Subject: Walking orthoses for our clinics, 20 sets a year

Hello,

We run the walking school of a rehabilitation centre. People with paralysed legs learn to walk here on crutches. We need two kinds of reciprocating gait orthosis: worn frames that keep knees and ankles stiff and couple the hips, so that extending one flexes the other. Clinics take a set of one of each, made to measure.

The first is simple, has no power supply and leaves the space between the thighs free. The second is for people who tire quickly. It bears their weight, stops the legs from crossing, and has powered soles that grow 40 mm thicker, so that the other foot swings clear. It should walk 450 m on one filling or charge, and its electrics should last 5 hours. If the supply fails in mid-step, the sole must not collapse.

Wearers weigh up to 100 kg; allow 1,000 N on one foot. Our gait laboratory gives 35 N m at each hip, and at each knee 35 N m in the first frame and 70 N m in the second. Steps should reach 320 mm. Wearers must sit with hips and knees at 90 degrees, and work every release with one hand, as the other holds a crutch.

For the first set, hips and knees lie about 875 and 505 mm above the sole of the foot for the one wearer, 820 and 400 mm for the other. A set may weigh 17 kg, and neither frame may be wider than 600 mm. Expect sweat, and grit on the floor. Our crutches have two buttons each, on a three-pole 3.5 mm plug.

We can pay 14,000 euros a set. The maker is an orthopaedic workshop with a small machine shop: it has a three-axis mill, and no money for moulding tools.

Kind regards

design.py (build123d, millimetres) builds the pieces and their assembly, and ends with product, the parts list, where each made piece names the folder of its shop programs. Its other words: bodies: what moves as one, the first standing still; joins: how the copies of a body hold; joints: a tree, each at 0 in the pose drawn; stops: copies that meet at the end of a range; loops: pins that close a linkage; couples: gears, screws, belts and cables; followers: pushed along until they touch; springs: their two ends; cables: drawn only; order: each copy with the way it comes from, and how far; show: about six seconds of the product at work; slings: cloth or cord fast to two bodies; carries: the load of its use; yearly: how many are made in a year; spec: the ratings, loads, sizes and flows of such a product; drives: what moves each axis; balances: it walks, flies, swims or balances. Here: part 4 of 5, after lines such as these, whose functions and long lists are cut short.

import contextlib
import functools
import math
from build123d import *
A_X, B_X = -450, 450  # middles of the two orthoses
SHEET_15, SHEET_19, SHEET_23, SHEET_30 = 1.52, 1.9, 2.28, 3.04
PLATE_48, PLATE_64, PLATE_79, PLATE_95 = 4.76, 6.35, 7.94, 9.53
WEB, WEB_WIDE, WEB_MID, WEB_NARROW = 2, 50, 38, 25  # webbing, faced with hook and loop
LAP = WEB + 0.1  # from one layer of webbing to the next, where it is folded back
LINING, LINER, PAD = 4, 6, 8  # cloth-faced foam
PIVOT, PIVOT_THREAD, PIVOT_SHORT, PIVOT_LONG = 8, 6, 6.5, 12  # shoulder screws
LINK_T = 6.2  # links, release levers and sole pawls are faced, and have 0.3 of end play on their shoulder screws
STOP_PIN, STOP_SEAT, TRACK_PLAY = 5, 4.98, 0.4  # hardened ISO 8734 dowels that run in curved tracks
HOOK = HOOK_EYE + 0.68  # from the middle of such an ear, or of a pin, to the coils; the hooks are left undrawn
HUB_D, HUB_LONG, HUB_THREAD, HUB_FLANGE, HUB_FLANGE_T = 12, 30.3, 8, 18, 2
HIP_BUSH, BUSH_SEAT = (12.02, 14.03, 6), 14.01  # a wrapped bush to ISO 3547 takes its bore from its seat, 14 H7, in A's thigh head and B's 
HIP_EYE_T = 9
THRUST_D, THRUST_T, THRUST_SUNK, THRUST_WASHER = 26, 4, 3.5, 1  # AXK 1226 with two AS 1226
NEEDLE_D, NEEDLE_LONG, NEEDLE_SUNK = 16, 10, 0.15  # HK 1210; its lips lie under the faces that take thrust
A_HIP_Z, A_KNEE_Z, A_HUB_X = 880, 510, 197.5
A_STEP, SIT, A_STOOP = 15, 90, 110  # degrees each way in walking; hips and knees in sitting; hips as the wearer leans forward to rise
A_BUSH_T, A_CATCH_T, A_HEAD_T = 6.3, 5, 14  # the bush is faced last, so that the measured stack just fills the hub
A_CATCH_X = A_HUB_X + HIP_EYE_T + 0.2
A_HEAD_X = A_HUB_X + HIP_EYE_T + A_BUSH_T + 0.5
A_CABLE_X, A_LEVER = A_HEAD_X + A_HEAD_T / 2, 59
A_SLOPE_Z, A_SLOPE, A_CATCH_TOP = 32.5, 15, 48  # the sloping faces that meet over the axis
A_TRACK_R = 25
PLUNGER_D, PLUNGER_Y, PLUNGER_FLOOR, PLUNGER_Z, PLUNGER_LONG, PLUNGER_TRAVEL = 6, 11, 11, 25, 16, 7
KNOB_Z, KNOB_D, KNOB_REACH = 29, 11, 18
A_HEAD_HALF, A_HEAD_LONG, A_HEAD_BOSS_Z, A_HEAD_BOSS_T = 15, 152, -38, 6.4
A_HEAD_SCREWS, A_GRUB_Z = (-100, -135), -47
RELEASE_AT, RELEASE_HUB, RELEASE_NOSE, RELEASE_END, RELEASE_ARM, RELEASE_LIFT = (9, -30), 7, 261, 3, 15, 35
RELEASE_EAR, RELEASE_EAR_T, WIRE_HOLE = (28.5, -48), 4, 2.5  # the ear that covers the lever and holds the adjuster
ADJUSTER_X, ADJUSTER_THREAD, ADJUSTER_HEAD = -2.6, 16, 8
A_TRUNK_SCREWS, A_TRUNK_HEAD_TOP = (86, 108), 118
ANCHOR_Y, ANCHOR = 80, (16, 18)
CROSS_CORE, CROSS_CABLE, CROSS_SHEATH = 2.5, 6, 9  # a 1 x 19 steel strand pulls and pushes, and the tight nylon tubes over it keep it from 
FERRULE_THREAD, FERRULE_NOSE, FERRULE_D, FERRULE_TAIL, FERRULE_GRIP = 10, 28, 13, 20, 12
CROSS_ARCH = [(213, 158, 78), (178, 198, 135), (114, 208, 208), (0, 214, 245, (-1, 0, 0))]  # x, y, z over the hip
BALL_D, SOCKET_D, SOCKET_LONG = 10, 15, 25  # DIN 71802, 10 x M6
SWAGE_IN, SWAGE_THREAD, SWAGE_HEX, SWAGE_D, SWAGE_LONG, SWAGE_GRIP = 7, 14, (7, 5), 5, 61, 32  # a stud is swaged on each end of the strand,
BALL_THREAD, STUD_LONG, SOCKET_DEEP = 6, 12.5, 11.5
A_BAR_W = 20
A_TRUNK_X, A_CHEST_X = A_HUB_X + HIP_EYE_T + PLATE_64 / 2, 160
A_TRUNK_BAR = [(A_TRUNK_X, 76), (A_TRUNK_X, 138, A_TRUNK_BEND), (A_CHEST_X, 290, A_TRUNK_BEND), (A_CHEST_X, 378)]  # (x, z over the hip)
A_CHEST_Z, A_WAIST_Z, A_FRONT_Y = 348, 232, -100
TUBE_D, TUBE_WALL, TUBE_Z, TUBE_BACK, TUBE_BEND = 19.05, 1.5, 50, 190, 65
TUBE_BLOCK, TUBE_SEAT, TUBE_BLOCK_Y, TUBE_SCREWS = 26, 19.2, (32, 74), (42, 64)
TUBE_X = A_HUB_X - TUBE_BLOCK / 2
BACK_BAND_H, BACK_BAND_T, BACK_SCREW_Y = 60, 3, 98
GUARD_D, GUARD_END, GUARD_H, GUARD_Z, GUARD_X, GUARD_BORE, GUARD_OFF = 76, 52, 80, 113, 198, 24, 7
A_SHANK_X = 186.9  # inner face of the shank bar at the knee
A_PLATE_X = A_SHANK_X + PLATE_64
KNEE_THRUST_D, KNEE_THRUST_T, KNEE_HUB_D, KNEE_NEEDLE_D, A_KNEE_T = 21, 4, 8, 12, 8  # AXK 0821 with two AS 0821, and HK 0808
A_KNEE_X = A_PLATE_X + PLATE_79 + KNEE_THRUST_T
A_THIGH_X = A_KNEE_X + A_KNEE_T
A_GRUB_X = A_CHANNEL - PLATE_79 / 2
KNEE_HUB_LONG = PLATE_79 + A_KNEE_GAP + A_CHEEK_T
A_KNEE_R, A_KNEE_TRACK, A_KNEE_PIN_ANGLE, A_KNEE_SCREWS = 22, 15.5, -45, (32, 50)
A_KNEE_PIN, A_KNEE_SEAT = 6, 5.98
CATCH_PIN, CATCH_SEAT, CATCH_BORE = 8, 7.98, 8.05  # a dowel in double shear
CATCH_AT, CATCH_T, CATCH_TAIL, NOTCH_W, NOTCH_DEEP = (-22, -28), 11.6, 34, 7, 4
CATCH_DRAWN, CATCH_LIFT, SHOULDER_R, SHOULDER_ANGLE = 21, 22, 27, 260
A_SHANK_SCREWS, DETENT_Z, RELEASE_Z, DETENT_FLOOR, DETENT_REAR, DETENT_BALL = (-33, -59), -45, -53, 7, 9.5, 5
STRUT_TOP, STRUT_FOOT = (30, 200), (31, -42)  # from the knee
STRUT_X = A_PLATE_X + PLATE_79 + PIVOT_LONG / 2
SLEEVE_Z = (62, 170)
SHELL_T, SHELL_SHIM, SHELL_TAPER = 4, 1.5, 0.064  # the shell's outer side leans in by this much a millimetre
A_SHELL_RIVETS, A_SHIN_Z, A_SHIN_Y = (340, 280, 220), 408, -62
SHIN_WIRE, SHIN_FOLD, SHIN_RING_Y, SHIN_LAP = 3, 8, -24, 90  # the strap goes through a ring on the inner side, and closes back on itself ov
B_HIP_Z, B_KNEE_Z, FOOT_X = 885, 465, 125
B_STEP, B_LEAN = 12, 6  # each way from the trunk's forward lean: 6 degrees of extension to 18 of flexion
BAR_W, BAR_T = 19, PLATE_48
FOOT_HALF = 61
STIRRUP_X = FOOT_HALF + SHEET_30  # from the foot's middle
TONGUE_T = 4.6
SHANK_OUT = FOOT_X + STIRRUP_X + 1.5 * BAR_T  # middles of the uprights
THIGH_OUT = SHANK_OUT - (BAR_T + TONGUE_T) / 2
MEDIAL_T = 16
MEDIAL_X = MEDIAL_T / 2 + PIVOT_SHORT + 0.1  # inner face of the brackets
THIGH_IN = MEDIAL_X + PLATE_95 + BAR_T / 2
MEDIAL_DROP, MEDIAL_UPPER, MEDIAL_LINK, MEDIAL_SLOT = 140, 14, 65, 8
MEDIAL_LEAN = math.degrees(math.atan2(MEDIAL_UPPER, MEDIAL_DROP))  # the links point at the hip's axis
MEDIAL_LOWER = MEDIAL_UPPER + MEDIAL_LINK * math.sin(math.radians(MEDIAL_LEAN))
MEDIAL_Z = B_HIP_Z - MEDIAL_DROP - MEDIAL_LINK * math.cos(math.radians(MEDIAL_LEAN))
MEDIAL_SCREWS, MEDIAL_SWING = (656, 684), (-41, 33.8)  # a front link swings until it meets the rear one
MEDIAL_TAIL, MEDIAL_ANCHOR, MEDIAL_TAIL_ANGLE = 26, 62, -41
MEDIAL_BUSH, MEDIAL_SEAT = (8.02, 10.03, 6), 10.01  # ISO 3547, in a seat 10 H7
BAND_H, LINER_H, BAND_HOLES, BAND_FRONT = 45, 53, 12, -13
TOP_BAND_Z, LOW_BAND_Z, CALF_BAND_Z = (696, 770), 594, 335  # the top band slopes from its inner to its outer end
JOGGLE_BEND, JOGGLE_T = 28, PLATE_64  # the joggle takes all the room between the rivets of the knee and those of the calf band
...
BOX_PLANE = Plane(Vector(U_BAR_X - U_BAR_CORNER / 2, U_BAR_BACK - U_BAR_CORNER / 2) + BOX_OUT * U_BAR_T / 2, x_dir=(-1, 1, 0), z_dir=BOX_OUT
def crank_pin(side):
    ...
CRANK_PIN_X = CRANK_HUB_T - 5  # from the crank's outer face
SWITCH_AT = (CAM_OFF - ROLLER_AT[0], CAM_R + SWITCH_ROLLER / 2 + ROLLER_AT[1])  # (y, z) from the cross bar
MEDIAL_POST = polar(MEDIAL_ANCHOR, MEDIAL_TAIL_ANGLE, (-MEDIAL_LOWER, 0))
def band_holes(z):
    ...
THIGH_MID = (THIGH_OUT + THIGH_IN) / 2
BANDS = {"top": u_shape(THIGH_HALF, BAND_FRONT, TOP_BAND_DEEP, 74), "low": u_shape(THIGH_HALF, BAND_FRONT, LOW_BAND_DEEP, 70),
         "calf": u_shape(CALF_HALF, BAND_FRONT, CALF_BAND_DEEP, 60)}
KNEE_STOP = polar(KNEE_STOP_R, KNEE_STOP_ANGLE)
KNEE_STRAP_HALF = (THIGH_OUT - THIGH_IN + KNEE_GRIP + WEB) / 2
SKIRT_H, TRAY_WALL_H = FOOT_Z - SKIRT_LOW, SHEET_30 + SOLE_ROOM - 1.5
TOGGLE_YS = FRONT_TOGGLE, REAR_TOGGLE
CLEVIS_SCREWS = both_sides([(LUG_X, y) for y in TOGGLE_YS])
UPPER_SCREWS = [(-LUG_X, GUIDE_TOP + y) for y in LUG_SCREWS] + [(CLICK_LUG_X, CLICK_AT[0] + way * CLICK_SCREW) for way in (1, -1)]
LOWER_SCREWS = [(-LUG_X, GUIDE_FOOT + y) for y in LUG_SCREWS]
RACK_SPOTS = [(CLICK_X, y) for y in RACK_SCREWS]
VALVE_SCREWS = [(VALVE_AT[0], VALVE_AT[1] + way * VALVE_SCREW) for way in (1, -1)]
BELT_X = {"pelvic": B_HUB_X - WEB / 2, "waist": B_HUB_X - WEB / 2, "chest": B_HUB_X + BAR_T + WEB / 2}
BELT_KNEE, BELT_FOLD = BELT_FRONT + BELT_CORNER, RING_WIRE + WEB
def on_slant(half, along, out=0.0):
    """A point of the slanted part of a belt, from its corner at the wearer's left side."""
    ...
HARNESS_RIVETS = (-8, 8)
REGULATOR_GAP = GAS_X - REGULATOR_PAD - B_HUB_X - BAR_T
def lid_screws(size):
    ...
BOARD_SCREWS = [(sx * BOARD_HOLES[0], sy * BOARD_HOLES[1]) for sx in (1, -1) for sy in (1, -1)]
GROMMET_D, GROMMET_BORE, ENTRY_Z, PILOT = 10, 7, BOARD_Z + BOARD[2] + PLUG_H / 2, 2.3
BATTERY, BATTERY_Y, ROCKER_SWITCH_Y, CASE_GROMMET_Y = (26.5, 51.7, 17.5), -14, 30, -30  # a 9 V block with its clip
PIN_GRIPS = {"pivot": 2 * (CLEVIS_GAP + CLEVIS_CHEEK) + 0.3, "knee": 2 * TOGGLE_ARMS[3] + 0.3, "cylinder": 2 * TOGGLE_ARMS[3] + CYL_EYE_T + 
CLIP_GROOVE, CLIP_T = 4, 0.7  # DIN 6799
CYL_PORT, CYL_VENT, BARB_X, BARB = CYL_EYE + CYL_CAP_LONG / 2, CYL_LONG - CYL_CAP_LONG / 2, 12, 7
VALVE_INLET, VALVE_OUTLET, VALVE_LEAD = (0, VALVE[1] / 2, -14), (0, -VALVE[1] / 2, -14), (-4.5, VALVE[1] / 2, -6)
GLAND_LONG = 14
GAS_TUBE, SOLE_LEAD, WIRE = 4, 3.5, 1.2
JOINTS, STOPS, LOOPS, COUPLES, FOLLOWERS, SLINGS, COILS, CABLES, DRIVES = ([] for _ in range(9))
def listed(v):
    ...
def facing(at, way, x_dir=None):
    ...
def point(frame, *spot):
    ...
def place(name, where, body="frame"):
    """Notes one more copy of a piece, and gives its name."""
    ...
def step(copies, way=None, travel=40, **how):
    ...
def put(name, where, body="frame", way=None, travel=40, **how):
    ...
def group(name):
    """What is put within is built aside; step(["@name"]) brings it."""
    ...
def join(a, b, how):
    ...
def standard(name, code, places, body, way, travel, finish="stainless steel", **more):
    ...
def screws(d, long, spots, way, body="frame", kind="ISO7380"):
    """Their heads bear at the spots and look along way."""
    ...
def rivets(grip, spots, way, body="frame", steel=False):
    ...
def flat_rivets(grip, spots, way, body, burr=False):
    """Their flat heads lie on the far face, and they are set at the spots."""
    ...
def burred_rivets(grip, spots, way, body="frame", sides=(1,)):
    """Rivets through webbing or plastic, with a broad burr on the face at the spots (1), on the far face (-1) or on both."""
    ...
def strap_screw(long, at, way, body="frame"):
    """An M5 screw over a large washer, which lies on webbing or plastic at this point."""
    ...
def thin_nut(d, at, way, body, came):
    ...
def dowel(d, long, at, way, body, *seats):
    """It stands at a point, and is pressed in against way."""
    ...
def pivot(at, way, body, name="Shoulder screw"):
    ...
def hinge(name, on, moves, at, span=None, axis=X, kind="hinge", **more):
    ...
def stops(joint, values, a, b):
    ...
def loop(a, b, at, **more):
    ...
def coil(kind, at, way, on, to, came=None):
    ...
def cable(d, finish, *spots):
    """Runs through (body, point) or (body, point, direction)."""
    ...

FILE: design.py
def thrust_bearing(name, at, way, body, other, thick):
    """The cage lies on its body at a point; the running washer is next along way."""
    pair = place(f"{name} cage", facing(at, way), body), place(f"{name} washer", facing(at + way * (thick - THRUST_WASHER), way), other)
    return step(pair, way, 35)


def bearing_screw(name, at, way, body, hub):
    """It is tightened, with thread-locker, on the end of its hub."""
    join(put(name, facing(at, way, Z), body, way, 20), hub, "glue")


def needle_bearing(name, at, way, body, other, seat):
    cup, needles = step((place(f"{name} cup", facing(at, -way), body), place(f"{name} needles", facing(at, -way), other)), way, 25)
    join(cup, seat, "press")


def spherical_bearing(name, at, way, body, other, seat):
    ring, _ = step((place(f"{name} outer ring", facing(at, way), body), place(f"{name} inner ring", facing(at, way), other)), way, 20)
    join(ring, seat, "press")


def strap_pair(name, frame, body):
    """Two like halves; the second is turned over and closes on the first."""
    return [put(name, where, body, in_place="wound") for where in (frame, frame * Pos(0, -WEB, 0) * Rot(Y=180))]


class Side:
    """One side of an orthosis; x counts outward from the middle."""

    def __init__(self, device, middle, sign):
        self.middle, self.sign, self.out, self.hand = middle, sign, X * sign, "left" if sign > 0 else "right"
        self.name = f"{device} {self.hand}"

    def at(self, x, y, z):
        return Vector(self.middle + self.sign * x, y, z)

    def way(self, v):
        return Vector(self.sign * v.X, v.Y, v.Z)

    def plate(self, x, thick, y, z):
        """For a piece that runs from 0 to thick along x, with its inner face at x."""
        return Pos(self.at(x + thick / 2, y, z) - X * thick / 2)

    def turned(self, x, y, z, about=Z):
        """For a piece that serves the right side when it is turned round."""
        return Location(self.at(x, y, z), about, 90 - 90 * self.sign)

    def named(self, *parts):
        return [f"{self.name} {part}" for part in parts]


A_SIDES, B_SIDES = [Side("A", A_X, sign) for sign in (1, -1)], [Side("B", B_X, sign) for sign in (1, -1)]


# ---- A

SWAGE_END, FERRULE_Y = SOCKET_LONG - SWAGE_IN + SWAGE_LONG, ANCHOR_Y + ANCHOR[0] / 2


def on_adjuster(s, along):
    return s.at(A_HEAD_X + ADJUSTER_X, RELEASE_TAIL[0], A_HIP_Z + A_HEAD_BOSS_Z - along)


def a_hip(s):
    catch, thigh, plunger, socket, arm = s.named("catch plate", "thigh", "plunger", "cable end", "release lever")
    hip, sit, release = s.named("hip", "sit", "release")

    def at(x, y=0, z=0):
        return s.at(x, y, A_HIP_Z + z)

    head = put(f"A thigh head {s.hand}", Pos(at(A_HEAD_X)), thigh)
    join(put("Hip bush", facing(at(A_CABLE_X - HIP_BUSH[2] / 2), s.out), thigh, s.out, 20), head, "press")
    coil("plunger", at(A_CABLE_X, PLUNGER_Y, PLUNGER_FLOOR), Z, thigh, plunger)
    pin = put("A plunger", Pos(at(A_CABLE_X, PLUNGER_Y, PLUNGER_Z)), plunger, Z, 25)
    knob = put("A release knob", facing(at(A_CABLE_X, PLUNGER_Y - 2.4, KNOB_Z), Y), plunger, Y, 15)
    follower = put("A release lever", s.plate(A_HEAD_X - (PIVOT_SHORT + LINK_T) / 2, LINK_T, 0, A_HIP_Z), arm, -s.out, 15)
    pivot(at(A_HEAD_X, *RELEASE_AT), -s.out, thigh)
    thrust_bearing("Hip thrust bearing", at(A_HEAD_X + THRUST_SUNK), -s.out, thigh, "frame", THRUST_T)
    put("Catch plate shim", facing(at(A_CATCH_X + A_CATCH_T), s.out), catch, -s.out, 15)
    plate = put(f"A catch plate {s.hand}", Pos(at(A_CATCH_X)), catch, Z, 75)
    put("A hip bush", facing(at(A_HUB_X + HIP_EYE_T), s.out), "frame", -s.out, 15)
    with group(f"{s.name} trunk head"):
        trunk = put(f"A trunk head {s.hand}", Pos(at(A_HUB_X)))
        hub = put("Hip hub", facing(at(A_HUB_X), s.out), "frame", -s.out, 35)
        join(hub, trunk, "press")
        stop = dowel(STOP_PIN, 14, at(A_HUB_X, 0, A_TRACK_R), s.out, "frame", trunk)
    step([f"@{s.name} trunk head"], -s.out, 35)
    thrust_bearing("Hip thrust bearing", at(A_HEAD_X + A_HEAD_T - THRUST_SUNK), s.out, thigh, "frame", THRUST_T)
    bearing_screw("Hip bearing screw", at(A_HUB_X + HUB_LONG), s.out, "frame", hub)
    step([place("Ball joint stud", Pos(at(A_CABLE_X, 0, A_CATCH_TOP)), catch), place("Ball joint socket", Pos(at(A_CABLE_X, 0, A_LEVER)), socket)], Z, 15)
    with group(f"{s.name} cable end"):
        put("Cable swage stud", facing(at(A_CABLE_X, SOCKET_LONG - SWAGE_IN, A_LEVER), Y), socket)
        thin_nut(BALL_THREAD, at(A_CABLE_X, SOCKET_LONG, A_LEVER), Y, socket, -Y)
    step([f"@{s.name} cable end"], Y, 12)
    with group(f"{s.name} anchor"):
        put("A cable anchor", s.turned(A_HUB_X + HIP_EYE_T, ANCHOR_Y, A_HIP_Z + A_LEVER, Y))
        put("A sheath ferrule", facing(at(A_CABLE_X, FERRULE_Y, A_LEVER), Y), "frame", Y, 35)
        thin_nut(FERRULE_THREAD, at(A_CABLE_X, FERRULE_Y - ANCHOR[0], A_LEVER), -Y, "frame", -Y)
    step([f"@{s.name} anchor"], Y, 40)
    screws(5, 16, [at(A_HUB_X, ANCHOR_Y, A_LEVER)], -s.out)
    with group(f"{s.name} adjuster"):
        put("Cable adjuster", facing(on_adjuster(s, 0), -Z), thigh)
        thin_nut(5, on_adjuster(s, A_HEAD_BOSS_Z - RELEASE_EAR[1]), -Z, thigh, Z)
    step([f"@{s.name} adjuster"], -Z, 14)
    hinge(hip, "frame", catch, at(A_CATCH_X + A_CATCH_T / 2), (-A_STEP, A_STEP), holds_by="hand", lifted=True)
    hinge(sit, catch, thigh, at(A_CABLE_X), (-A_STOOP, 0), after={release: -PLUNGER_TRAVEL}, holds_by=[pin, plate], lifted=True)
    hinge(release, thigh, plunger, at(A_CABLE_X, PLUNGER_Y, PLUNGER_Z), (-PLUNGER_TRAVEL, 0), Z, "slide")
    hinge(arm, thigh, arm, at(A_HEAD_X - PIVOT_SHORT / 2, *RELEASE_AT), (0, RELEASE_LIFT + 1))
    FOLLOWERS.append({"joint": arm, "between": [follower, plate], "toward": -1})
    hinge(socket, catch, socket, at(A_CABLE_X, 0, A_LEVER))
    loop(socket, "frame", at(A_CABLE_X, SWAGE_END - 3, A_LEVER), type="slot", along=[0, 1, 0])
    stops(hip, (-A_STEP, A_STEP), plate, stop)
    stops(sit, (-A_STOOP, 0), head, plate)
    stops(release, (-PLUNGER_TRAVEL,), knob, head)
    stops(release, (0,), pin, plate)


def a_knee(s):
    thigh, shank, catch, tube, piston = s.named("thigh", "shank", "knee catch", "strut", "strut rod")
    knee, face = f"{s.name} knee", A_PLATE_X + PLATE_79

    def at(x, y=0, z=0):
        return s.at(x, y, A_KNEE_Z + z)

    def flat(x, thick):
        return s.plate(x, thick, 0, A_KNEE_Z)

    plate = put("A knee plate", flat(A_PLATE_X, PLATE_79), shank)
    hub = put("A knee hub", facing(at(A_PLATE_X), s.out), shank, -s.out, 25)
    join(hub, plate, "press")
    stop = dowel(A_KNEE_PIN, 20, at(A_PLATE_X, *polar(A_KNEE_TRACK, A_KNEE_PIN_ANGLE)), s.out, shank, plate)
    with group(f"{s.name} knee head"):
        head = put("A knee head", flat(A_KNEE_X, A_KNEE_T), thigh)
        needle_bearing("Knee needle bearing", at(A_KNEE_X + A_KNEE_T / 2) + X * A_KNEE_T / 2, X, thigh, shank, head)
        thrust_bearing("Knee thrust bearing", at(A_KNEE_X), -s.out, thigh, shank, KNEE_THRUST_T)
    step([f"@{s.name} knee head"], s.out, 25)
    thrust_bearing("Knee thrust bearing", at(A_THIGH_X), s.out, thigh, shank, KNEE_THRUST_T)
    block = put(f"A detent block {s.hand}", Pos(at(face)), shank, s.out, 30)
    bearing_screw("A knee screw", at(A_PLATE_X + KNEE_HUB_LONG), s.out, shank, hub)
    put("A shank bar", s.turned(0, 0, 0), shank, -s.out, 20)
    screws(5, 25, [at(A_SHANK_X, 0, z) for z in A_SHANK_SCREWS], -s.out, shank, "ISO10642")
    coil("catch", at(face + CATCH_T / 2, DETENT_FLOOR, DETENT_Z), -Y, shank, catch)
    standard("Detent ball", f"BALL {DETENT_BALL}", [Pos(at(face + CATCH_T / 2, DETENT_BALL_Y, DETENT_Z))], catch, -Y, 20)
    lever_ = put("A knee catch", flat(face + 0.1, CATCH_T), catch, -Y, 20)
    dowel(CATCH_PIN, 28, at(A_PLATE_X + KNEE_HUB_LONG - 28, *CATCH_AT), s.out, shank, plate, block)
    upright = put("A thigh bar", flat(A_THIGH_X, PLATE_79), thigh, s.out, 20)
    screws(5, 16, [at(A_THIGH_X + PLATE_79, 0, z) for z in A_KNEE_SCREWS], s.out, thigh)
    top, foot = at(STRUT_X, *STRUT_TOP), at(STRUT_X, *STRUT_FOOT)
    strut = facing(top, X, foot - top)
    step([place("Gas strut tube", strut, tube), place("Gas strut rod", strut, piston)], Y, 40)
    pivot(at(A_THIGH_X, *STRUT_TOP), -s.out, thigh, "Long shoulder screw")
    pivot(at(face, *STRUT_FOOT), s.out, shank, "Long shoulder screw")
    join(put("A strut sleeve", s.turned(0, 0, A_KNEE_Z + sum(SLEEVE_Z) / 2, Y), thigh, in_place="wound"), upright, "glue")
    hinge(knee, thigh, shank, at(A_KNEE_X + A_KNEE_T / 2), (0, SIT), after={"A left hip": 0, f"{s.name} release": -PLUNGER_TRAVEL, f"{s.name} sit": -A_STOOP}, holds_by=[lever_, head], lifted=True)
    hinge(catch, shank, catch, at(STRUT_X, *CATCH_AT), (0, CATCH_LIFT))
    COUPLES.append({"follows": catch, "drive": f"{s.name} release lever", "ratio": CATCH_DRAWN / RELEASE_LIFT, "cable": True})
    hinge(tube, thigh, tube, top)
    hinge(piston, tube, piston, foot, (-77, 3), (foot - top).normalized(), "slide")
    loop(piston, shank, foot)
    stops(knee, (0, SIT), stop, head)
    stops(catch, (0,), lever_, head)
    stops(catch, (CATCH_LIFT,), lever_, block)


SHELL_HOLLOW = 0.4  # a rivet's head bridges the hollow of the shell's inner face
SHELL_GRIP = PLATE_64 + SHELL_SHIM + SHELL_T + SHELL_HOLLOW


def a_shell(s):
    shank, out = f"{s.name} shank", s.way(SHANK_OUTWARD)

    def on_bar(z, off):
        return s.at(shank_x(z), 0, z) + out * off

    def lying(off):
        return Location(Plane(on_bar(A_SHIN_Z, off), x_dir=out, z_dir=s.way(Vector(SHELL_TAPER, 0, 1))))

    put("A shell shim", lying(-SHELL_SHIM), shank, -s.out, 15)
    shell = put(f"A shell {s.hand}", Pos(s.at(0, 0, 0)), shank, -s.out, 40)
    flat_rivets(SHELL_GRIP, [on_bar(z, PLATE_64) for z in A_SHELL_RIVETS], out, shank)

    def square_to(at, way):
        return Location(Plane(at, x_dir=way, z_dir=way.cross(Y)))

    inner, inward, middle = s.at(SHIN_INNER_X, 0, SHIN_INNER_Z), s.way(SHIN_INWARD), on_bar(A_SHIN_Z, PLATE_64 + WEB / 2 - SHIN_HALF)
    ring_at = inner + inward * (WEB + SHIN_FOLD) / 2 + Y * SHIN_RING_Y
    chafe, ring = step([place("Chafe loop", square_to(inner + inward * WEB / 2, inward), shank), place("Chafe ring", facing(ring_at, inward - out, -Y), shank)], inward, 15)
    strap = put("A shin strap", square_to(middle, out), shank, in_place="threaded")
    join(chafe, ring, "tie")
    for webbing, grip, at, way in ((chafe, SHELL_T + SHIN_INNER_OFF + SHELL_HOLLOW + WEB + LAP, inner + inward * (WEB + LAP), inward), (strap, SHELL_GRIP + WEB, on_bar(A_SHIN_Z, PLATE_64 + WEB), out)):
        rivet, = flat_rivets(grip, [at], way, shank, burr=True)
        for layer in (webbing, shell):
            join(rivet, layer, "stake")
    join(put("A shin pad", square_to(middle, out * s.sign), shank, Y, 15), strap, "glue")
    if s.sign > 0:
        tab = Pos(middle) * Pos(0, A_SHIN_Y - LAP - WEB / 2, 0) * Rot(Y=-A_SHIN_TAB_RISE) * Pos(A_SHIN_TAB[0] / 2, 0, 0)
        join(put("A shin tab", tab, shank, -Y, 15), strap, "sew")
    for name, where in (("A rivet cover", lying(0.2 - SHELL_SHIM - SHELL_T - LINER)), *((f"A {kind} pad {s.hand}", Pos(s.at(0, 0, 0))) for kind in TAN_PADS)):
        join(put(name, where, shank, in_place="wound"), shell, "glue")  # the foam is bent and pressed in by hand

def a_release_cable(s):
    """From the release lever's tail to the knee catch's."""
    arm, thigh, shank, lock = s.named("release lever", "thigh", "shank", "knee catch")
    mouth, x = ADJUSTER_THREAD + ADJUSTER_HEAD, A_PLATE_X + PLATE_79 + CATCH_T / 2
    run = [*((thigh, on_adjuster(s, along), -Z) for along in (mouth - 5.5, mouth + 6)), (thigh, s.at(A_THIGH_X + 10.5, 19, A_HIP_Z - 140)), (thigh, s.at(A_THIGH_X + 11, 15, A_KNEE_Z + STRUT_TOP[1])),
           (thigh, s.at(A_THIGH_X + 4.5, 14, A_KNEE_Z + SLEEVE_Z[1]), -Z), (thigh, s.at(A_THIGH_X + 4.5, 14, A_KNEE_Z + SLEEVE_Z[0]), -Z),
           (shank, s.at(A_THIGH_X + 14, 34, A_KNEE_Z - 20)), (shank, s.at(A_THIGH_X + 6, 29, A_KNEE_Z + SHEATH_Z - 6)), *((shank, s.at(x, DETENT_REAR + y, A_KNEE_Z + SHEATH_Z), -Y) for y in (1, -3.5))]
    cable(4, "light grey plastic", *run)
    tail = s.at(A_HEAD_X - PIVOT_SHORT / 2, RELEASE_TAIL[0], A_HIP_Z + RELEASE_TAIL[1]) + RELEASE_WAY * RELEASE_END
    cable(1.2, "stainless steel", (arm, tail, -RELEASE_WAY), (thigh, on_adjuster(s, 1), -Z), *run, (lock, s.at(x, CATCH_TAIL_Y - 8, A_KNEE_Z + RELEASE_Z), -Y))


def a_trunk_side(s):
    upright = put("A trunk bar", s.turned(0, 0, A_HIP_Z), "frame", s.out, 20)
    down_the_bar = [listed(s.way(move)) for move in (Z * 40, Vector(A_CHEST_X - A_TRUNK_X, 0, A_TRUNK_BAR[2][1] - A_TRUNK_BAR[1][1]), Z * 140)]
    screws(5, 14, [s.at(A_TRUNK_X + PLATE_64 / 2, 0, A_HIP_Z + z) for z in A_TRUNK_SCREWS], s.out)
    join(put("A hip guard", s.turned(GUARD_X, 0, A_HIP_Z + GUARD_Z), path=down_the_bar), upright, "glue")
    at, out = on_trunk_bar(A_WAIST_Z)
    at, out = s.at(at.X, 0, A_HIP_Z + at.Z), s.way(out)
    strap = put("A waist closure" if s.sign > 0 else "A waist strap", Location(Plane(at + out * WEB / 2, x_dir=out, z_dir=out.cross(Y))), in_place="wound")
    burred_rivets(PLATE_64 + WEB, [at + out * WEB], out)
    return strap


def build_a():
    middle = Pos(A_X, 0, A_HIP_Z)
    tube = put("A back tube", middle * Pos(0, 0, TUBE_Z))
    band = put("A back band", middle * Pos(0, 0, TUBE_Z), "frame", -Y, 40)
    for s in A_SIDES:
        screws(4.2, 9.5, [s.at(TUBE_X - TUBE_D / 2 - BACK_BAND_T, BACK_SCREW_Y, A_HIP_Z + TUBE_Z)], -s.out, kind="TAPPING")
        join(put("A tube block", Pos(s.at(TUBE_X, 0, A_HIP_Z + TUBE_Z)), "frame", -Y, 55), tube, "glue")
        join(put("Tube plug", facing(s.at(TUBE_X, TUBE_BLOCK_Y[0], A_HIP_Z + TUBE_Z), -Y), "frame", -Y, 12), tube, "press")
        with group(f"{s.name} hip"):
            a_hip(s)
        step([f"@{s.name} hip"], s.out, 30)
        screws(5, 35, [s.at(TUBE_X - TUBE_BLOCK / 2, y, A_HIP_Z + TUBE_Z) for y in TUBE_SCREWS], -s.out)
        with group(f"{s.name} leg"):
            a_knee(s)
            a_shell(s)
        step([f"@{s.name} leg"], -s.out, 20)
        screws(5, 12, [s.at(A_HEAD_X + A_HEAD_T, 0, A_HIP_Z + z) for z in A_HEAD_SCREWS], s.out, f"{s.name} thigh")
        screws(5, 5, [s.at(A_HEAD_X + A_GRUB_X, -A_BAR_W / 2 - 5, A_HIP_Z + A_GRUB_Z)], -Y, f"{s.name} thigh", "ISO4026")
        a_release_cable(s)
    join(put("A back pad", middle * Pos(0, 0, TUBE_Z), "frame", -Y, 40), band, "glue")
    straps = [a_trunk_side(s) for s in A_SIDES]
    waist = middle * Pos(0, A_FRONT_Y, A_WAIST_PAD_Z)
    pad = put("A waist pad", waist * Pos(0, WEB / 2 + LINER, 0), "frame", Y, 12)
    join(put("A waist lining", waist * Pos(0, WEB / 2 + LINER + LINING, -6), "frame", Y, 12), pad, "glue")
    join(pad, straps[1], "glue")
    chest = middle * Pos(0, 0, A_CHEST_Z)
    inner, _ = strap_pair("A chest strap", chest, "frame")
    join(put("A chest pad", chest, "frame", Y, 15), inner, "glue")
    face = A_CHEST_X + PLATE_64 / 2 + WEB
    put("A chest tab", chest * Pos(face + WEB / 2, 0, 0), "frame", X, 12)
    put("A back strap", chest, "frame", Y, 40)
    for s, layers in zip(A_SIDES, (1, 0)):
        burred_rivets(PLATE_64 + (2 + layers) * WEB, [s.at(face + layers * WEB, 0, A_HIP_Z + A_CHEST_Z)], s.out, sides=(1, -1))
    arch = [*((A_CABLE_X, FERRULE_Y + FERRULE_TAIL + y, A_LEVER, Y) for y in (0.5 - FERRULE_GRIP, 1)), *CROSS_ARCH]
    left, right = ([("frame", s.at(x, y, A_HIP_Z + z), *(Vector(w) * s.sign if x else Vector(w) for w in way)) for x, y, z, *way in arch] for s in A_SIDES)
    sheath = left + right[-2::-1]
    cable(CROSS_SHEATH, "#6e1c14 plastic", *sheath)
    for d, finish, stations in ((CROSS_CABLE, "white plastic", [("cable end", SWAGE_END)]), (CROSS_CORE, "stainless steel", [("catch plate", 0), ("cable end", SWAGE_END)])):
        first, last = ([(f"{s.name} {body}", s.at(A_CABLE_X, y, A_HIP_Z + A_LEVER), Y * s.sign) for body, y in stations] for s in A_SIDES)
        cable(d, finish, *first, *sheath, *last[::-1])


# ---- B

TOGGLE_ANGLE = math.degrees(math.asin(TOGGLE_FOLDED / 2 / TOGGLE))
SOLE_TRAVEL, CLICK_TRAVEL = round(90 - TOGGLE_ANGLE + math.degrees(math.asin(OVER_CENTRE / TOGGLE)), 2), CLICK_HOME - CLICK_STOWED  # degrees


def toggle_pin(kind, at, body):
    grip = PIN_GRIPS[kind]
    put(f"Toggle {kind} pin", facing(at + X * grip / 2, X), body, X, grip + 8)
    standard("E-clip 4", "DIN6799 4", [facing(at - X * (grip / 2 + CLIP_T + 0.1), X, Y)], body, -Y, 10, "blackened steel")


def b_sole_works(s):
    """Toggles, tie bar, cylinder, pawl and guide link are screwed under the footplate, and the tray is laid on them."""
    shank, tray, tie, barrel, piston, click, guide, sole = s.named("shank", "tray", "tie bar", "cylinder", "piston", "pawl", "guide", "sole")
    floor, links = Pos(s.at(FOOT_X, 0, TRAY_Z)), {}

    def at(x, y, z):
        return s.at(FOOT_X + x, y, TRAY_Z + z)

    knees = {end: at(0, y - TOGGLE_KNEE, SOLE_ROOM / 2) for end, y in zip(("front", "rear"), TOGGLE_YS)}
    eye, crank = knees["rear"] + s.out * CYL_X, at(CYL_X, *polar(CLICK_CRANK, CLICK_STOWED - 90, CLICK_AT))
    push = (crank - eye).normalized()
    cylinder = Location(Plane(eye, x_dir=-s.out, z_dir=s.out.cross(push)))
    with group(f"{s.name} toggles"):
        bar_ = put("B tie bar", Pos(knees["rear"]), tie)
        for end, y in zip(knees, TOGGLE_YS):
            lower = floor * Pos(0, y, 0) * Rot(Z=180)
            for level, frame, body in (("upper", lower * Pos(0, 0, SOLE_ROOM) * Rot(Y=180), shank), ("lower", lower, tray)):
                link, pin = f"{s.name} {end} {level} link", point(frame, 0, 0, TOGGLE_Z)
                with group(link):
                    links[end, level] = link, pin, put("B stop clevis" if (end, level) == ("rear", "upper") else "B toggle clevis", frame, body)
                    put("B toggle link", frame * Pos(0, 0, TOGGLE_Z) * Rot(X=TOGGLE_ANGLE), link, Z if level == "lower" else -Z, 35)
                    toggle_pin("pivot", pin, body)
                step([f"@{link}"], Z if level == "upper" else -Z, 35)
        toggle_pin("knee", knees["front"], tie)
        with group(barrel):
            parts = step([place("Air cylinder barrel", cylinder, barrel), place("Air cylinder rod", cylinder, piston)])
            put("B rod eye", Pos(crank - eye) * cylinder, piston, push, 15)
            with group(click):
                put("B pawl lug", Pos(at(CLICK_LUG_X, CLICK_AT[0], SOLE_ROOM)) * Rot(Y=180), shank)
                pawl = put("B sole pawl", Pos(at(CLICK_FACE - LINK_T / 2, *CLICK_AT)) * Rot(X=CLICK_STOWED), click, s.out, 15)
                pivot(at(CLICK_X - PIVOT_SHORT / 2, *CLICK_AT), s.out, shank)
            step([f"@{click}"], -s.out, 15)
            pivot(crank - s.out * (CYL_X - CLICK_FACE), s.out, click, "Crank shoulder screw")
        step([f"@{barrel}"], s.out, 30)
        toggle_pin("cylinder", knees["rear"] + s.out * (CYL_EYE_T + 0.1) / 2, tie)
    step([f"@{s.name} toggles"], -Z, 55)
    face = -LUG_X - PLATE_64 / 2
    top, foot = at(face, GUIDE_TOP, SOLE_ROOM - GUIDE_Z), at(face, GUIDE_FOOT, GUIDE_Z)
    high, low = at(-CLEVIS_GAP, GUIDE_TOP + RETURN_AT[0], SOLE_ROOM - RETURN_AT[1]), at(-CLEVIS_GAP, GUIDE_FOOT + RETURN_AT[0], RETURN_AT[1])
    middle, pull = -s.out * PIVOT_SHORT / 2, (high - low).normalized()
    with group(guide):
        put("B guide link", Pos(top + middle) * Rot(X=math.degrees(math.atan2(SOLE_STROKE / 2, GUIDE_RUN))), guide)
        for body, where, end, pin in ((shank, Pos(at(-LUG_X, GUIDE_TOP, SOLE_ROOM)) * Rot(Y=180), top, high), (tray, Pos(at(-LUG_X, GUIDE_FOOT, 0)), foot, low)):
            put("B guide lug", where, body, s.out, 15)
            pivot(end, -s.out, body)
            pivot(pin, s.out, body, "Long shoulder screw")
        coil("sole", low + s.out * PIVOT_LONG / 2 + pull * HOOK, pull, tray, shank, Z)
    step([f"@{guide}"], -Z, 55)
    screws(3, 8, [at(x, y, SOLE_ROOM + SHEET_30) for x, y in CLEVIS_SCREWS + UPPER_SCREWS], Z, shank, "ISO10642")
    with group(tray):
        plate = put("B tray floor", floor * Pos(0, 0, -SHEET_30), tray)
        join(put("B tray wall", floor * Pos(0, 0, TRAY_WALL_H / 2 - SHEET_30), tray, Z, 50), plate, "weld")
        rack = put("B sole rack", Pos(at(CLICK_X, 0, 0)), tray, Z, 50)
        screws(3, 8, [at(x, y, -SHEET_30) for x, y in RACK_SPOTS], -Z, tray, "ISO10642")
    step([f"@{tray}"], -Z, 60)
    screws(3, 8, [at(x, y, -SHEET_30) for x, y in CLEVIS_SCREWS + LOWER_SCREWS], -Z, tray, "ISO10642")
    join(put("Sole force sensor", floor * Pos(0, SENSOR_Y, -SHEET_30 - SENSOR[2]), tray, -Z, 10), plate, "glue")
    midsole = put("B midsole", Pos(s.at(FOOT_X, 0, TREAD_T)), tray, -Z, 15)
    join(midsole, plate, "glue")
    join(put("B tread", Pos(s.at(FOOT_X, 0, 0)), tray, -Z, 15), midsole, "glue")

    (upper, pin, stop), (lower, heel, clevis) = links["rear", "upper"], links["rear", "lower"]
    standing = dict.fromkeys(("B left hip", "B left sit", "B right sit", f"{s.name} knee"), 0)
    hinge(sole, shank, upper, pin, (0, SOLE_TRAVEL), lifted=True, after={**standing, click: 0})
    hinge(tie, upper, tie, knees["rear"])
    hinge(lower, tie, lower, knees["rear"])
    hinge(tray, lower, tray, heel)
    for level, body in (("upper", shank), ("lower", tray)):
        link, pin, _ = links["front", level]
        hinge(link, tie, link, knees["front"])
        loop(link, body, pin)
    hinge(guide, shank, guide, top + middle)
    loop(guide, tray, foot + middle)
    hinge(click, shank, click, at(CLICK_X, *CLICK_AT), (CLICK_TRAVEL, 0), holds_by="load", lifted=True, after={**standing, sole: SOLE_TRAVEL})
    hinge(barrel, tie, barrel, eye)
    hinge(piston, barrel, piston, eye + push * CYL_LONG, (0, CYL_STROKE), push, "slide")
    loop(piston, click, crank)
    stops(sole, (0,), stop, clevis)
    stops(sole, (SOLE_TRAVEL,), bar_, stop)
    stops(click, (CLICK_TRAVEL,), pawl, rack)
    DRIVES.append({"joint": sole, "by": parts, "rated": 0.3, "peak": 0.8, "speed": 300, "brake": False})  # 43 N at 5.5 bar, less the cylinder's own spring
    cable(GAS_TUBE, "black plastic", (shank, at(*VALVE_AT, SOLE_ROOM) + Vector(VALVE_OUTLET) - Y * 5, -Y), *((shank, at(*spot)) for spot in SOLE_TUBE),
          (barrel, point(cylinder, BARB_X, -BARB - CYL_PORT, 0), -push))
    cable(1.4, "dark grey plastic", (shank, at(*FEED_AT, SOLE_ROOM + SHEET_30) - X * FEED_APART, -Z), (shank, at(46, 54, 16)), (shank, at(46, 10, 12)), (shank, at(44, -14, 10)),
          (barrel, point(cylinder, -CYL_TUBE / 2 - REED[0] / 2, REED_Y + REED[1] / 2, 0), push))
    return pawl


def b_sole(s):
    shank, floor, top = f"{s.name} shank", Pos(s.at(FOOT_X, 0, TRAY_Z)), SOLE_ROOM + SHEET_30

    def at(x, y, z):
        return s.at(FOOT_X + x, y, TRAY_Z + z)

    footplate = put("B footplate", floor * Pos(0, 0, top), shank)
    skirt = put("B skirt", floor * Pos(0, 0, top - SKIRT_H / 2), shank, -Z, 50)
    join(skirt, footplate, "weld")
    sides = [put("B side plate", Pos(s.at(FOOT_X, 0, FOOT_Z) + X * (way * (FOOT_HALF + SHEET_30 / 2) - SHEET_30 / 2)), shank, X * way, 15) for way in (1, -1)]
    join(put("Sole grommet", Pos(at(*FEED_AT, top)), shank, Z, 10), footplate, "snap")
    join(put("Blind grommet", Pos(at(-FEED_AT[0], FEED_AT[1], top)), shank, Z, 10), footplate, "snap")  # in the hole that the other foot uses
    with group(f"{s.name} valve"):
        put("Solenoid valve", Pos(at(*VALVE_AT, SOLE_ROOM)), shank)
        put("Check valve", facing(at(*VALVE_AT, SOLE_ROOM) + Vector(VALVE_INLET), Y), shank, Y, 10)
    step([f"@{s.name} valve"], -Z, 45)
    screws(3, 8, [at(x, y, top) for x, y in VALVE_SCREWS], Z, shank, "ISO10642")
    stops(f"{s.name} pawl", (0,), b_sole_works(s), footplate)
    cup = put("B heel cup", floor * Pos(0, 0, top + CUP_H / 2), shank, Z, 80)
    for way, side in zip((1, -1), sides):
        join(side, skirt, "weld")
        join(cup, side, "glue")
        put("B stirrup", Pos(s.at(FOOT_X, 0, 0) + X * (way * (STIRRUP_X + BAR_T / 2) - BAR_T / 2)), shank, X * way, 15)
        screws(5, 8, [s.at(FOOT_X, 0, FOOT_Z + z) + X * way * FOOT_HALF for z in STIRRUP_SCREWS], -X * way, shank)
    screen = put("B vent screen", floor * Pos(0, 0, top), shank, Z, 90)
    join(screen, footplate, "glue")
    join(put("B insole", floor * Pos(0, 0, top + SCREEN_T), shank, Z, 90), screen, "glue")
    for kind, (y, z, arch, _) in FOOT_STRAPS.items():
        _, over = strap_pair(f"B {kind} strap", Pos(s.at(FOOT_X, y, FOOT_Z + z)) * Rot(X=-90), shank)
        if kind == "instep":
            join(put("B instep tab", Pos(s.at(FOOT_X - sum(INSTEP_TAB) / 2, y, FOOT_Z + arch + 1.5 * WEB)) * Rot(X=-90), shank, Z, 15), over, "sew")
        for way in (1, -1):
            burred_rivets(SHEET_30 + WEB, [s.at(FOOT_X, y, FOOT_Z + z) + X * way * (STIRRUP_X + WEB)], X * way, shank)


def b_knee(s, x, inner):
    """A thigh upright with the upper half of its knee hinge."""
    thigh, origin, which = f"{s.name} thigh", s.at(x, 0, B_KNEE_Z), "inner" if inner else "outer"

    def cheek(way):
        return put("B knee cheek", Pos(origin + X * (way * (BAR_T + SHEET_23) / 2 - SHEET_23 / 2)), thigh, X * way, 15)

    upright = put(f"B {which} thigh upright", Pos(origin), thigh)
    cheeks = [cheek(way) for way in (1, -1)]
    stop = dowel(STOP_PIN, 10, origin + Vector(-5, *KNEE_STOP), X, thigh, *cheeks)
    rivets(KNEE_GRIP, [origin + Vector(KNEE_GRIP / 2, 0, z) for z in CHEEK_RIVETS], X, thigh, steel=True)
    return upright, stop


def knee_pin(s, at, body, inner):
    out = -s.out if inner else s.out
    put("B knee pin", facing(at + out * KNEE_GRIP / 2, out), body, out, 15)
    screws(KNEE_PIN_THREAD, 8, [at - out * (KNEE_GRIP / 2 + 0.1)], -out, body)


def b_leg(s):
    thigh, shank, bail, knee = s.named("thigh", "shank", "bail", "knee")
    made, hinges = {"top": put(f"B top band {s.hand}", Pos(s.at(THIGH_MID, 0, 0)), thigh)}, ((THIGH_OUT, False), (THIGH_IN, True))

    def band(kind, x, z, body):
        made[kind], face = put(f"B {kind} band", Pos(s.at(x, 0, z)), body, Y, 40), BANDS[kind][-1][0] + SHEET_19 / 2
        for way in (1, -1):
            thick = JOGGLE_T if (kind, way) == ("calf", -1) else BAR_T
            for rivet in rivets(SHEET_19 + thick, [s.at(x + way * (face + thick), 0, hole) for hole in band_holes(z)], s.out * way, body):
                join(rivet, made[kind], "stake")

    for x, inner in hinges:
        with group(f"{s.name} upright {x:.0f}"):
            upright, stop = b_knee(s, x, inner)
        step([f"@{s.name} upright {x:.0f}"], -s.out if inner else s.out, 20)
    band("low", THIGH_MID, LOW_BAND_Z, thigh)
    rivets(SHEET_19 + BAR_T, [s.at(THIGH_IN - BAR_T / 2, 0, TOP_BAND_Z[0] + BAND_HOLES)], -s.out, thigh)
    with group(bail):
        hoop = put("B bail", Pos(s.at(THIGH_MID, 0, B_KNEE_Z + PAWL_Z)) * Rot(X=BAIL_RISE) * Pos(0, 0, -BAIL_DROP), bail)
        pawls = [put("B knee pawl", Pos(s.at(x, 0, B_KNEE_Z)), bail, s.out * way, 12) for x, way in ((THIGH_OUT, 1), (THIGH_IN, -1))]
    step([f"@{bail}"], Y, 40)
    for pawl, (x, inner) in zip(pawls, hinges):
        join(hoop, pawl, "weld")
        knee_pin(s, s.at(x, 0, B_KNEE_Z + PAWL_Z), thigh, inner)
        coil("bail", s.at(x, BAIL_EAR[0], B_KNEE_Z + BAIL_EAR[1] - HOOK), -Z, thigh, bail, -Y)
    with group(shank):
        put("B outer shank upright", s.plate(SHANK_OUT - BAR_T / 2, BAR_T, 0, 0), shank)
        put("B inner shank upright", s.turned(0, 0, 0), shank, -s.out, 15)
        band("calf", FOOT_X, CALF_BAND_Z, shank)
        for x, inner in hinges:
            tongue = put("B knee tongue", Pos(s.at(x, 0, B_KNEE_Z)), shank, -s.out, 15)
            rivets(TONGUE_T + (JOGGLE_T if inner else BAR_T), [s.at(x - TONGUE_T / 2, 0, B_KNEE_Z + z) for z in TONGUE_RIVETS], -s.out, shank, steel=True)
    step([f"@{shank}"], -Z, 45)
    for x, inner in hinges:
        knee_pin(s, s.at(x, 0, B_KNEE_Z), thigh, inner)
    straps = {}
    for x, z, body in zip((THIGH_MID, THIGH_MID + BAR_T / 2), KNEE_STRAP_Z, (thigh, shank)):
        straps[body] = strap_pair("B knee strap", Pos(s.at(x, 0, B_KNEE_Z + z)), body)
        if body == shank and s.sign < 0:
            straps[body].append(put("B knee strap tail", Pos(B_X + sum(KNEE_TAIL) / 2, KNEE_FRONT - 1.5 * WEB, B_KNEE_Z + z), body, -Y, 15))
            join(*straps[body][1:], "sew")
        for way in (1, -1):
            strap_screw(12, s.at(x + way * (KNEE_STRAP_HALF + WEB / 2), 0, B_KNEE_Z + z), s.out * way, body)
    pad, lining = (put(name, Pos(s.at(THIGH_MID, 0, KNEE_PAD_Z)), thigh, Y, 15) for name in ("B knee pad", "B knee lining"))
    for body in (thigh, shank):
        join(pad, straps[body][0], "sew")
    join(lining, pad, "glue")
    SLINGS.append([pad, thigh, shank])
    with group(f"{s.name} foot"):
        b_sole(s)
    step([f"@{s.name} foot"], -Z, 110)
    for way in (1, -1):
        screws(5, 10, [s.at(FOOT_X + way * STIRRUP_X, 0, z) for z in STIRRUP_SLOTS], -s.out * way, shank)
    put("B medial bracket", s.plate(MEDIAL_X, PLATE_95, 0, MEDIAL_Z), thigh, -s.out, 15)
    screws(5, 12, [s.at(THIGH_IN + BAR_T / 2, 0, MEDIAL_SCREWS[0])], s.out, thigh)
    screws(5, 16, [s.at(THIGH_IN + BAR_T / 2 + SHEET_19, 0, MEDIAL_SCREWS[1])], s.out, thigh)
    for way, end in ((-1, "front"), (1, "rear")):
        link = f"{s.name} {end} medial link"
        where = s.plate(MEDIAL_X - (PIVOT_SHORT + LINK_T + 0.1) / 2, LINK_T, way * MEDIAL_UPPER, B_HIP_Z - MEDIAL_DROP) * Rot(X=way * MEDIAL_LEAN)
        if end == "front":
            with group(link):
                front = put("B front medial link", where, link)
                for z in (0, -MEDIAL_LINK):
                    join(put("Medial bush", where * facing(((LINK_T - MEDIAL_BUSH[2]) / 2, 0, z), X), link, X, 12), front, "press")
            step([f"@{link}"], -s.out, 15)
        else:
            put("B medial link" if s.sign > 0 else "B slotted medial link", where, link, -s.out, 15)
        pivot(s.at(MEDIAL_X, way * MEDIAL_LOWER, MEDIAL_Z), -s.out, thigh)
    post, pull = s.at(MEDIAL_X, MEDIAL_POST[0], MEDIAL_Z + MEDIAL_POST[1]), -polar_way(MEDIAL_TAIL_ANGLE)
    pivot(post, -s.out, thigh)
    coil("medial", post - s.out * PIVOT_SHORT / 2 + pull * HOOK, pull, thigh, f"{s.name} front medial link", polar_way(MEDIAL_TAIL_ANGLE - 90))
    hinge(knee, thigh, shank, s.at(THIGH_OUT, 0, B_KNEE_Z), (0, SIT), after={bail: PAWL_LIFT}, holds_by=[pawl, tongue], lifted=True)
    hinge(bail, thigh, bail, s.at(THIGH_OUT, 0, B_KNEE_Z + PAWL_Z), (0, PAWL_LIFT))
    stops(knee, (0, SIT), tongue, stop)
    stops(bail, (0,), pawl, tongue)
    stops(bail, (PAWL_LIFT,), pawl, upright)
    return made


TOGETHER = {f"B {hand} front medial link": 0 for hand in ("left", "right")}  # the thighs sit down side by side, and the springs keep the links straight

def b_hip(s):
    rocker, thigh, lock, lateral = s.named("rocker", "thigh", "lock", "lateral bar")
    hip, sit = s.named("hip", "sit")

    def at(x, y=0, z=0):
        return s.at(x, y, B_HIP_Z + z)

    def shim(name, x):
        put(name, facing(at(x), s.out), "frame", s.out, 30)

    ends = at(ROCKER_X - ROD_BEARING[2] / 2, *CRANK_AT), at(CRANK_X + ROD_BEARING[2] / 2, *crank_pin(s.sign))
    trunk = put("B trunk head", s.turned(B_HUB_X, 0, B_HIP_Z))
    hub = put("Hip hub", facing(at(B_HUB_X), s.out), "frame", -s.out, 35)
    join(hub, trunk, "press")
    stop = dowel(STOP_PIN, 14, at(B_HUB_X + 1, 0, ROCKER_TRACK), s.out, "frame", trunk)
    shim("Hip shim", ROCKER_X - SHIM)
    with group(rocker):
        plate = put("B rocker", s.plate(ROCKER_X, ROCKER_T, 0, B_HIP_Z) * Rot(X=-B_LEAN), rocker)
        join(put("Hip bush", facing(at(ROCKER_X), s.out), rocker, X, 15), plate, "press")
        rise = Vector(crank_pin(s.sign)) - Vector(CRANK_AT)
        with group(lateral):
            link = put(f"B lateral bar {s.hand}", Pos(at(0, *CRANK_AT)) * Rot(X=math.degrees(math.atan2(rise.Y, rise.X))), lateral)
            for spot, way, body in zip(ends, (-s.out, s.out), (rocker, "B cross bar")):
                spherical_bearing("Rod bearing", spot, way, lateral, body, link)
        step([f"@{lateral}"], -s.out, 15)
        pivot(at(ROCKER_X, *CRANK_AT), -s.out, rocker, "Crank shoulder screw")
    step([f"@{rocker}"], s.out, 30)
    shim("Hip setting shim", ROCKER_X + ROCKER_T + SHIM_PLAY)
    with group(f"{s.name} thigh head"):
        head = put(f"B thigh head {s.hand}", Pos(at(B_HEAD_X)), thigh)
        needle_bearing("Hip needle bearing", at(B_HEAD_X + NEEDLE_SUNK), -s.out, thigh, "frame", head)
        pin = dowel(STOP_PIN, 12, at(B_HEAD_X + 6.5, *polar(ROCKER_TRACK, SIT_PIN_ANGLE)), -s.out, thigh, head)
        coil("lock", at(ROCKER_X + ROCKER_T / 2, LOCK_SPRING_Y, LOCK_SPRING_Z), Z, thigh, lock)
        catch = put("B lock lever", s.plate(ROCKER_X, ROCKER_T, 0, B_HIP_Z), lock, Z, 15)
        pivot(at(B_HEAD_X, *LOCK_AT), -s.out, thigh)
    step([f"@{s.name} thigh head"], s.out, 30)
    thrust_bearing("Hip thrust bearing", at(B_HEAD_X + B_HEAD_T - THRUST_SUNK), s.out, thigh, "frame", THRUST_T)
    bearing_screw("Hip bearing screw", at(B_HUB_X + HUB_LONG), s.out, "frame", hub)
    put("B trunk upright", s.turned(B_HUB_X, 0, 0), "frame", -s.out, 15)
    screws(5, 16, [at(B_HUB_X, 0, z) for z in B_TRUNK_SCREWS], -s.out, kind="ISO10642")
    hinge(hip, "frame", rocker, at(ROCKER_X + ROCKER_T / 2), (-B_STEP, B_STEP), after={f"{side.name} sit": 0 for side in B_SIDES}, holds_by="hand", lifted=True)
    hinge(sit, rocker, thigh, at(B_HEAD_X + NEEDLE_LONG / 2), (-SIT, 0), after={hip: 0, **TOGETHER, **{f"{side.name} lock": -LOCK_LIFT for side in B_SIDES}}, holds_by=[catch, plate], lifted=True)
    hinge(lock, thigh, lock, at(ROCKER_X + ROCKER_T / 2, *LOCK_AT), (-LOCK_LIFT, 0))
    hinge(lateral, rocker, lateral, ends[0])
    loop(lateral, "B cross bar", ends[1])
    stops(hip, (-B_STEP, B_STEP), plate, stop)
    stops(sit, (-SIT, 0), pin, plate)
    stops(lock, (0,), catch, plate)
    stops(lock, (-LOCK_LIFT,), catch, head)


def switch_frame(s):
    """The switch lies on its block's outer face, with its roller on the cam."""
    block = s.turned(BLOCK_X, CROSS_Y, B_HIP_Z, Y)
    return block * Location(Plane((BLOCK_T / 2 + SWITCH_T / 2, *SWITCH_AT), x_dir=Y, z_dir=-X))


def b_cross_bar():
    body, axis = "B cross bar", Vector(B_X, CROSS_Y, B_HIP_Z)
    shaft = put("B cross bar", facing(axis, X, polar_way(CRANK_ANGLE + 90)), body)
    for s in B_SIDES:
        block, switch, arm = s.turned(BLOCK_X, CROSS_Y, B_HIP_Z, Y), switch_frame(s), f"{s.name} limit switch"
        with group(f"{s.name} block"):
            housing = put("B bearing block", block)
            spherical_bearing("Cross bar bearing", point(block, BAR_BEARING_X, 0, 0), s.out, "frame", body, housing)
            _, roller = step([place("Limit switch case", switch), place("Limit switch lever", switch, arm)], s.out, 10)
            screws(2, 16, [point(switch, way * SWITCH_PITCH / 2, 0, -SWITCH_T / 2) for way in (1, -1)], s.out, kind="ISO4762")
        step([f"@{s.name} block"], s.out, 70)
        cam = put("B switch cam", block * Pos(CAM_X, 0, 0), body, s.out, 60)
        screws(4, 6, [point(block, CAM_X + CAM_T / 2, CROSS_D / 2 + 6, 0)], Y, body, "ISO4026")
        arm_frame = Pos(s.at(CRANK_X, CROSS_Y, B_HIP_Z)) * Rot(X=CRANK_ANGLE) * Rot(Y=90 - 90 * s.sign)
        crank = put("B crank", arm_frame, body, s.out, 25)
        dowel(CRANK_PIN, 24, point(arm_frame, -CRANK_PIN_X, -12, 0), polar_way(CRANK_ANGLE), body, crank, shaft)
        hinge(arm, "frame", arm, point(switch, *SWITCH_HINGE, 0), (-5, 5.5), s.out)
        FOLLOWERS.append({"joint": arm, "between": [roller, cam], "toward": -1})
    hinge(body, "frame", body, axis + X * (BLOCK_X + BAR_BEARING_X))


def polar_way(angle):
    return Vector(0, *polar(1, angle))


BOX_AT = Pos(B_X, 0, B_HIP_Z) * Location(BOX_PLANE) * Pos(0, BOX_Z, BRACKET_T)
CASE_AT = Location(Plane((B_X + B_HUB_X + BAR_T, 0, CASE_Z), x_dir=Y, z_dir=X))
GAS_AT = Pos(B_X - GAS_X, 0, GAS_Z)


def plug_frame(name):
    _, x, edge = PLUGS[name]
    return BOX_AT * Pos(x, edge * PLUG_Y, BOARD_Z + BOARD[2]) * Rot(Z=90 + 90 * edge)


def b_control_box():
    box = put("B control box", BOX_AT)
    join(put("Grommet", BOX_AT * facing((0, -BOX[1] / 2, ENTRY_Z), -Y), "frame", -Z, 10), box, "snap")
    for x in GLANDS:  # they grip the soles' cables
        gland = BOX_AT * facing((x, -BOX[1] / 2, ENTRY_Z), -Y, X)
        put("Cable gland", gland, "frame", -Z, 10)
        put("Cable gland nut", gland * facing((0, 0, -WALL), -Z), "frame", Z, 6)
    for x in JACKS:
        jack = BOX_AT * facing((x, BOX[1] / 2 - WALL, ENTRY_Z), Y, X)
        put("Crutch socket", jack, "frame", -Z, 6)
        put("Crutch socket nut", jack * Pos(0, 0, WALL), "frame", Z, 10)
    with group("B board"):
        board = put("B board", BOX_AT * Pos(0, 0, BOARD_Z))
        for name, (ways, _, _) in PLUGS.items():
            join(put(f"Board connector {ways}-way", plug_frame(name), "frame", BOX_OUT, 10), board, "solder")
    step(["@B board"], BOX_OUT, 30)
    screws(2.9, 9.5, [point(BOX_AT, *spot, BOARD_Z + BOARD[2]) for spot in BOARD_SCREWS], BOX_OUT, kind="TAPPING")
    put("B control box lid", BOX_AT * Pos(0, 0, BOX[2]), "frame", BOX_OUT, 10)
    screws(2.9, 9.5, [point(BOX_AT, *spot, BOX[2] + BOX_LID) for spot in lid_screws(BOX)], BOX_OUT, kind="TAPPING")


def b_supplies():
    left, right = B_SIDES
    with group("B control box"):
        b_control_box()
    step(["@B control box"], BOX_OUT, 20)
    screws(2.9, 9.5, [point(BOX_AT, 0, y, -BRACKET_T) for y in BOX_SCREWS], -BOX_OUT, kind="TAPPING")
    case = put("B battery case", CASE_AT, "frame", X, 15)
    for insert in standard("Insert M3", f"INSERT M3x{INSERT_LONG}", [CASE_AT * Pos(*spot, CASE[2]) for spot in lid_screws(CASE)], "frame", X, 10, "brass"):
        join(insert, case, "press")  # hot, so that the nylon flows into its knurl
    screws(4.2, 13, [left.at(B_HUB_X, 0, GAS_Z + z) for z in REGULATOR_SCREWS], -X, kind="TAPPING")
    join(put("Grommet", CASE_AT * facing((CASE[0] / 2, CASE_GROMMET_Y, ENTRY_Z), X), "frame", Y, 10), case, "snap")
    join(put("Power switch", CASE_AT * facing((CASE[0] / 2, ROCKER_SWITCH_Y, 17), X, Y), "frame", Y, 25), case, "snap")
    put("Battery", CASE_AT * Pos(0, BATTERY_Y, WALL), "frame", X, 30)
    with group("B battery lid"):
        lid = put("B battery lid", CASE_AT * Pos(0, 0, CASE[2]))
        join(put("B battery pad", CASE_AT * Pos(0, BATTERY_Y, CASE[2] - PAD), "frame", -X, 10), lid, "glue")
    step(["@B battery lid"], X, 15)
    screws(3, 6, [point(CASE_AT, *spot, CASE[2] + BOX_LID) for spot in lid_screws(CASE)], X)
    put("B regulator spacer", right.plate(B_HUB_X + BAR_T, REGULATOR_GAP, 0, GAS_Z), "frame", -X, 15)
    join(*step([place("Gas regulator body", GAS_AT), place("Gas regulator knob", GAS_AT)], -X, 20), "press")
    put("Pressure gauge", GAS_AT, "frame", -X, 10)
    put("Gas outlet", GAS_AT, "frame", -Y, 10)
    screws(4, 30, [right.at(B_HUB_X, 0, GAS_Z + z) for z in REGULATOR_SCREWS], X)
    step([place("Gas bottle", GAS_AT), place("Gas bottle neck", GAS_AT)], -Z, 15)


def b_belt(kind):
    """Each end is clamped under a large washer by one screw, and is turned on it to lie flat on the wearer."""
    left, right = B_SIDES
    z, sag = BELTS[kind]
    frame, half = Pos(B_X, 0, z) * Rot(X=math.degrees(math.atan2(sag, -BELT_FRONT))), BELT_X[kind]
    ring = frame * Location(Plane((*on_slant(half, LOOP_AT, BELT_FOLD / 2), 0), x_dir=(-1, -1, 0), z_dir=(-1, 1, 0)))
    put("B black belt loop" if kind == "chest" else "B belt loop", ring, "frame", -Y, 30)
    put("B chape", frame * Pos(half, 0, 0), "frame", in_place="threaded")
    belt = put("B chest belt" if kind == "chest" else "B belt", frame, "frame", in_place="threaded")
    for s in B_SIDES:
        if kind == "chest":
            strap_screw(8, s.at(half + WEB / 2, 0, z), s.out)
        else:
            strap_screw(16 if kind == "pelvic" else 8, s.at(half - WEB / 2, 0, z), -s.out)
    if kind == "chest":
        pad, slant = put("B chest pad", frame, "frame", Y, 15), 45 / 2
        join(pad, belt, "glue")
        bend = half - BELT_CORNER - BELT_BEND * math.tan(math.radians(slant))
        for s in B_SIDES:  # each keeper lies in the middle of a bend
            where = frame * Pos(s.sign * bend, BELT_FRONT + BELT_BEND) * Rot(Z=180 + s.sign * slant) * Pos(0, BELT_BEND - WEB / 2) * Rot(Y=90)
            join(put("B pad keeper", where, "frame", -Y, 15), pad, "glue")


def b_harness(s):
    frame = Pos(s.at(HARNESS_X, CHEST_BACK, HARNESS_Z)) * Rot(Y=s.sign * HARNESS_LEAN)
    hanger = put("B harness hanger", frame * Pos(0, WEB, 0), "frame", Y, 10)
    burred_rivets(GIRDLE_T + WEB, [point(frame, 0, WEB, 0)], Y)
    ring = put("B harness ring", frame * Pos(0, -(WEB + BELT_FOLD) / 2, -HARNESS_LONG) * Rot(X=90), "frame", -Y, 20)
    strap = put("B harness strap", frame, "frame", in_place="threaded")
    rivets(2 * WEB, [point(frame, x, WEB, -HARNESS_JOINT) for x in HARNESS_RIVETS], Y)
    join(strap, hanger, "sew")
    join(strap, ring, "tie")  # an eye is sewn round the ring


def b_medial_link():
    block, top = "B medial block", B_HIP_Z - MEDIAL_DROP
    put("B medial block", Pos(B_X - MEDIAL_T / 2, 0, top), block, Z, 30)
    for s in B_SIDES:
        for way, end in ((-1, "front"), (1, "rear")):
            link, x = f"{s.name} {end} medial link", (MEDIAL_T + PIVOT_SHORT) / 2
            upper, lower = s.at(x, way * MEDIAL_UPPER, top), s.at(x, way * MEDIAL_LOWER, MEDIAL_Z)
            pivot(s.at(MEDIAL_T / 2, way * MEDIAL_UPPER, top), s.out, block)
            if way < 0:  # while the legs stand side by side, only the springs hold the block
                hinge(link, f"{s.name} thigh", link, lower, MEDIAL_SWING, after={"B left hip": 0, "B left sit": 0, "B right sit": 0})
                stops(link, MEDIAL_SWING, "B front medial link-2", "B slotted medial link-1")
            else:
                hinge(link, f"{s.name} thigh", link, lower)
            if s.sign > 0 and way < 0:
                hinge(block, link, block, upper)
            elif way > 0 > s.sign:
                loop(link, block, upper, type="slot", along=listed((upper - lower).normalized()))
            else:
                loop(link, block, upper)


def on_frame(*spots):
    return [("frame", Vector(B_X + x, y, z)) for x, y, z in spots]


def from_plug(name, across=0.0):
    """Out of a plug on the board, and through its gland or the grommet."""
    x = PLUGS[name][1]
    through, out = (x, GLAND_LONG + 1) if x in GLANDS else (x / 4, 3)
    return [("frame", point(plug_frame(name), across, -PLUG_DEEP, PLUG_H / 2), -Z),
            *(("frame", point(BOX_AT, through, -BOX[1] / 2 + y, ENTRY_Z + across * 0.7), -Z) for y in (WALL + 2, -out))]
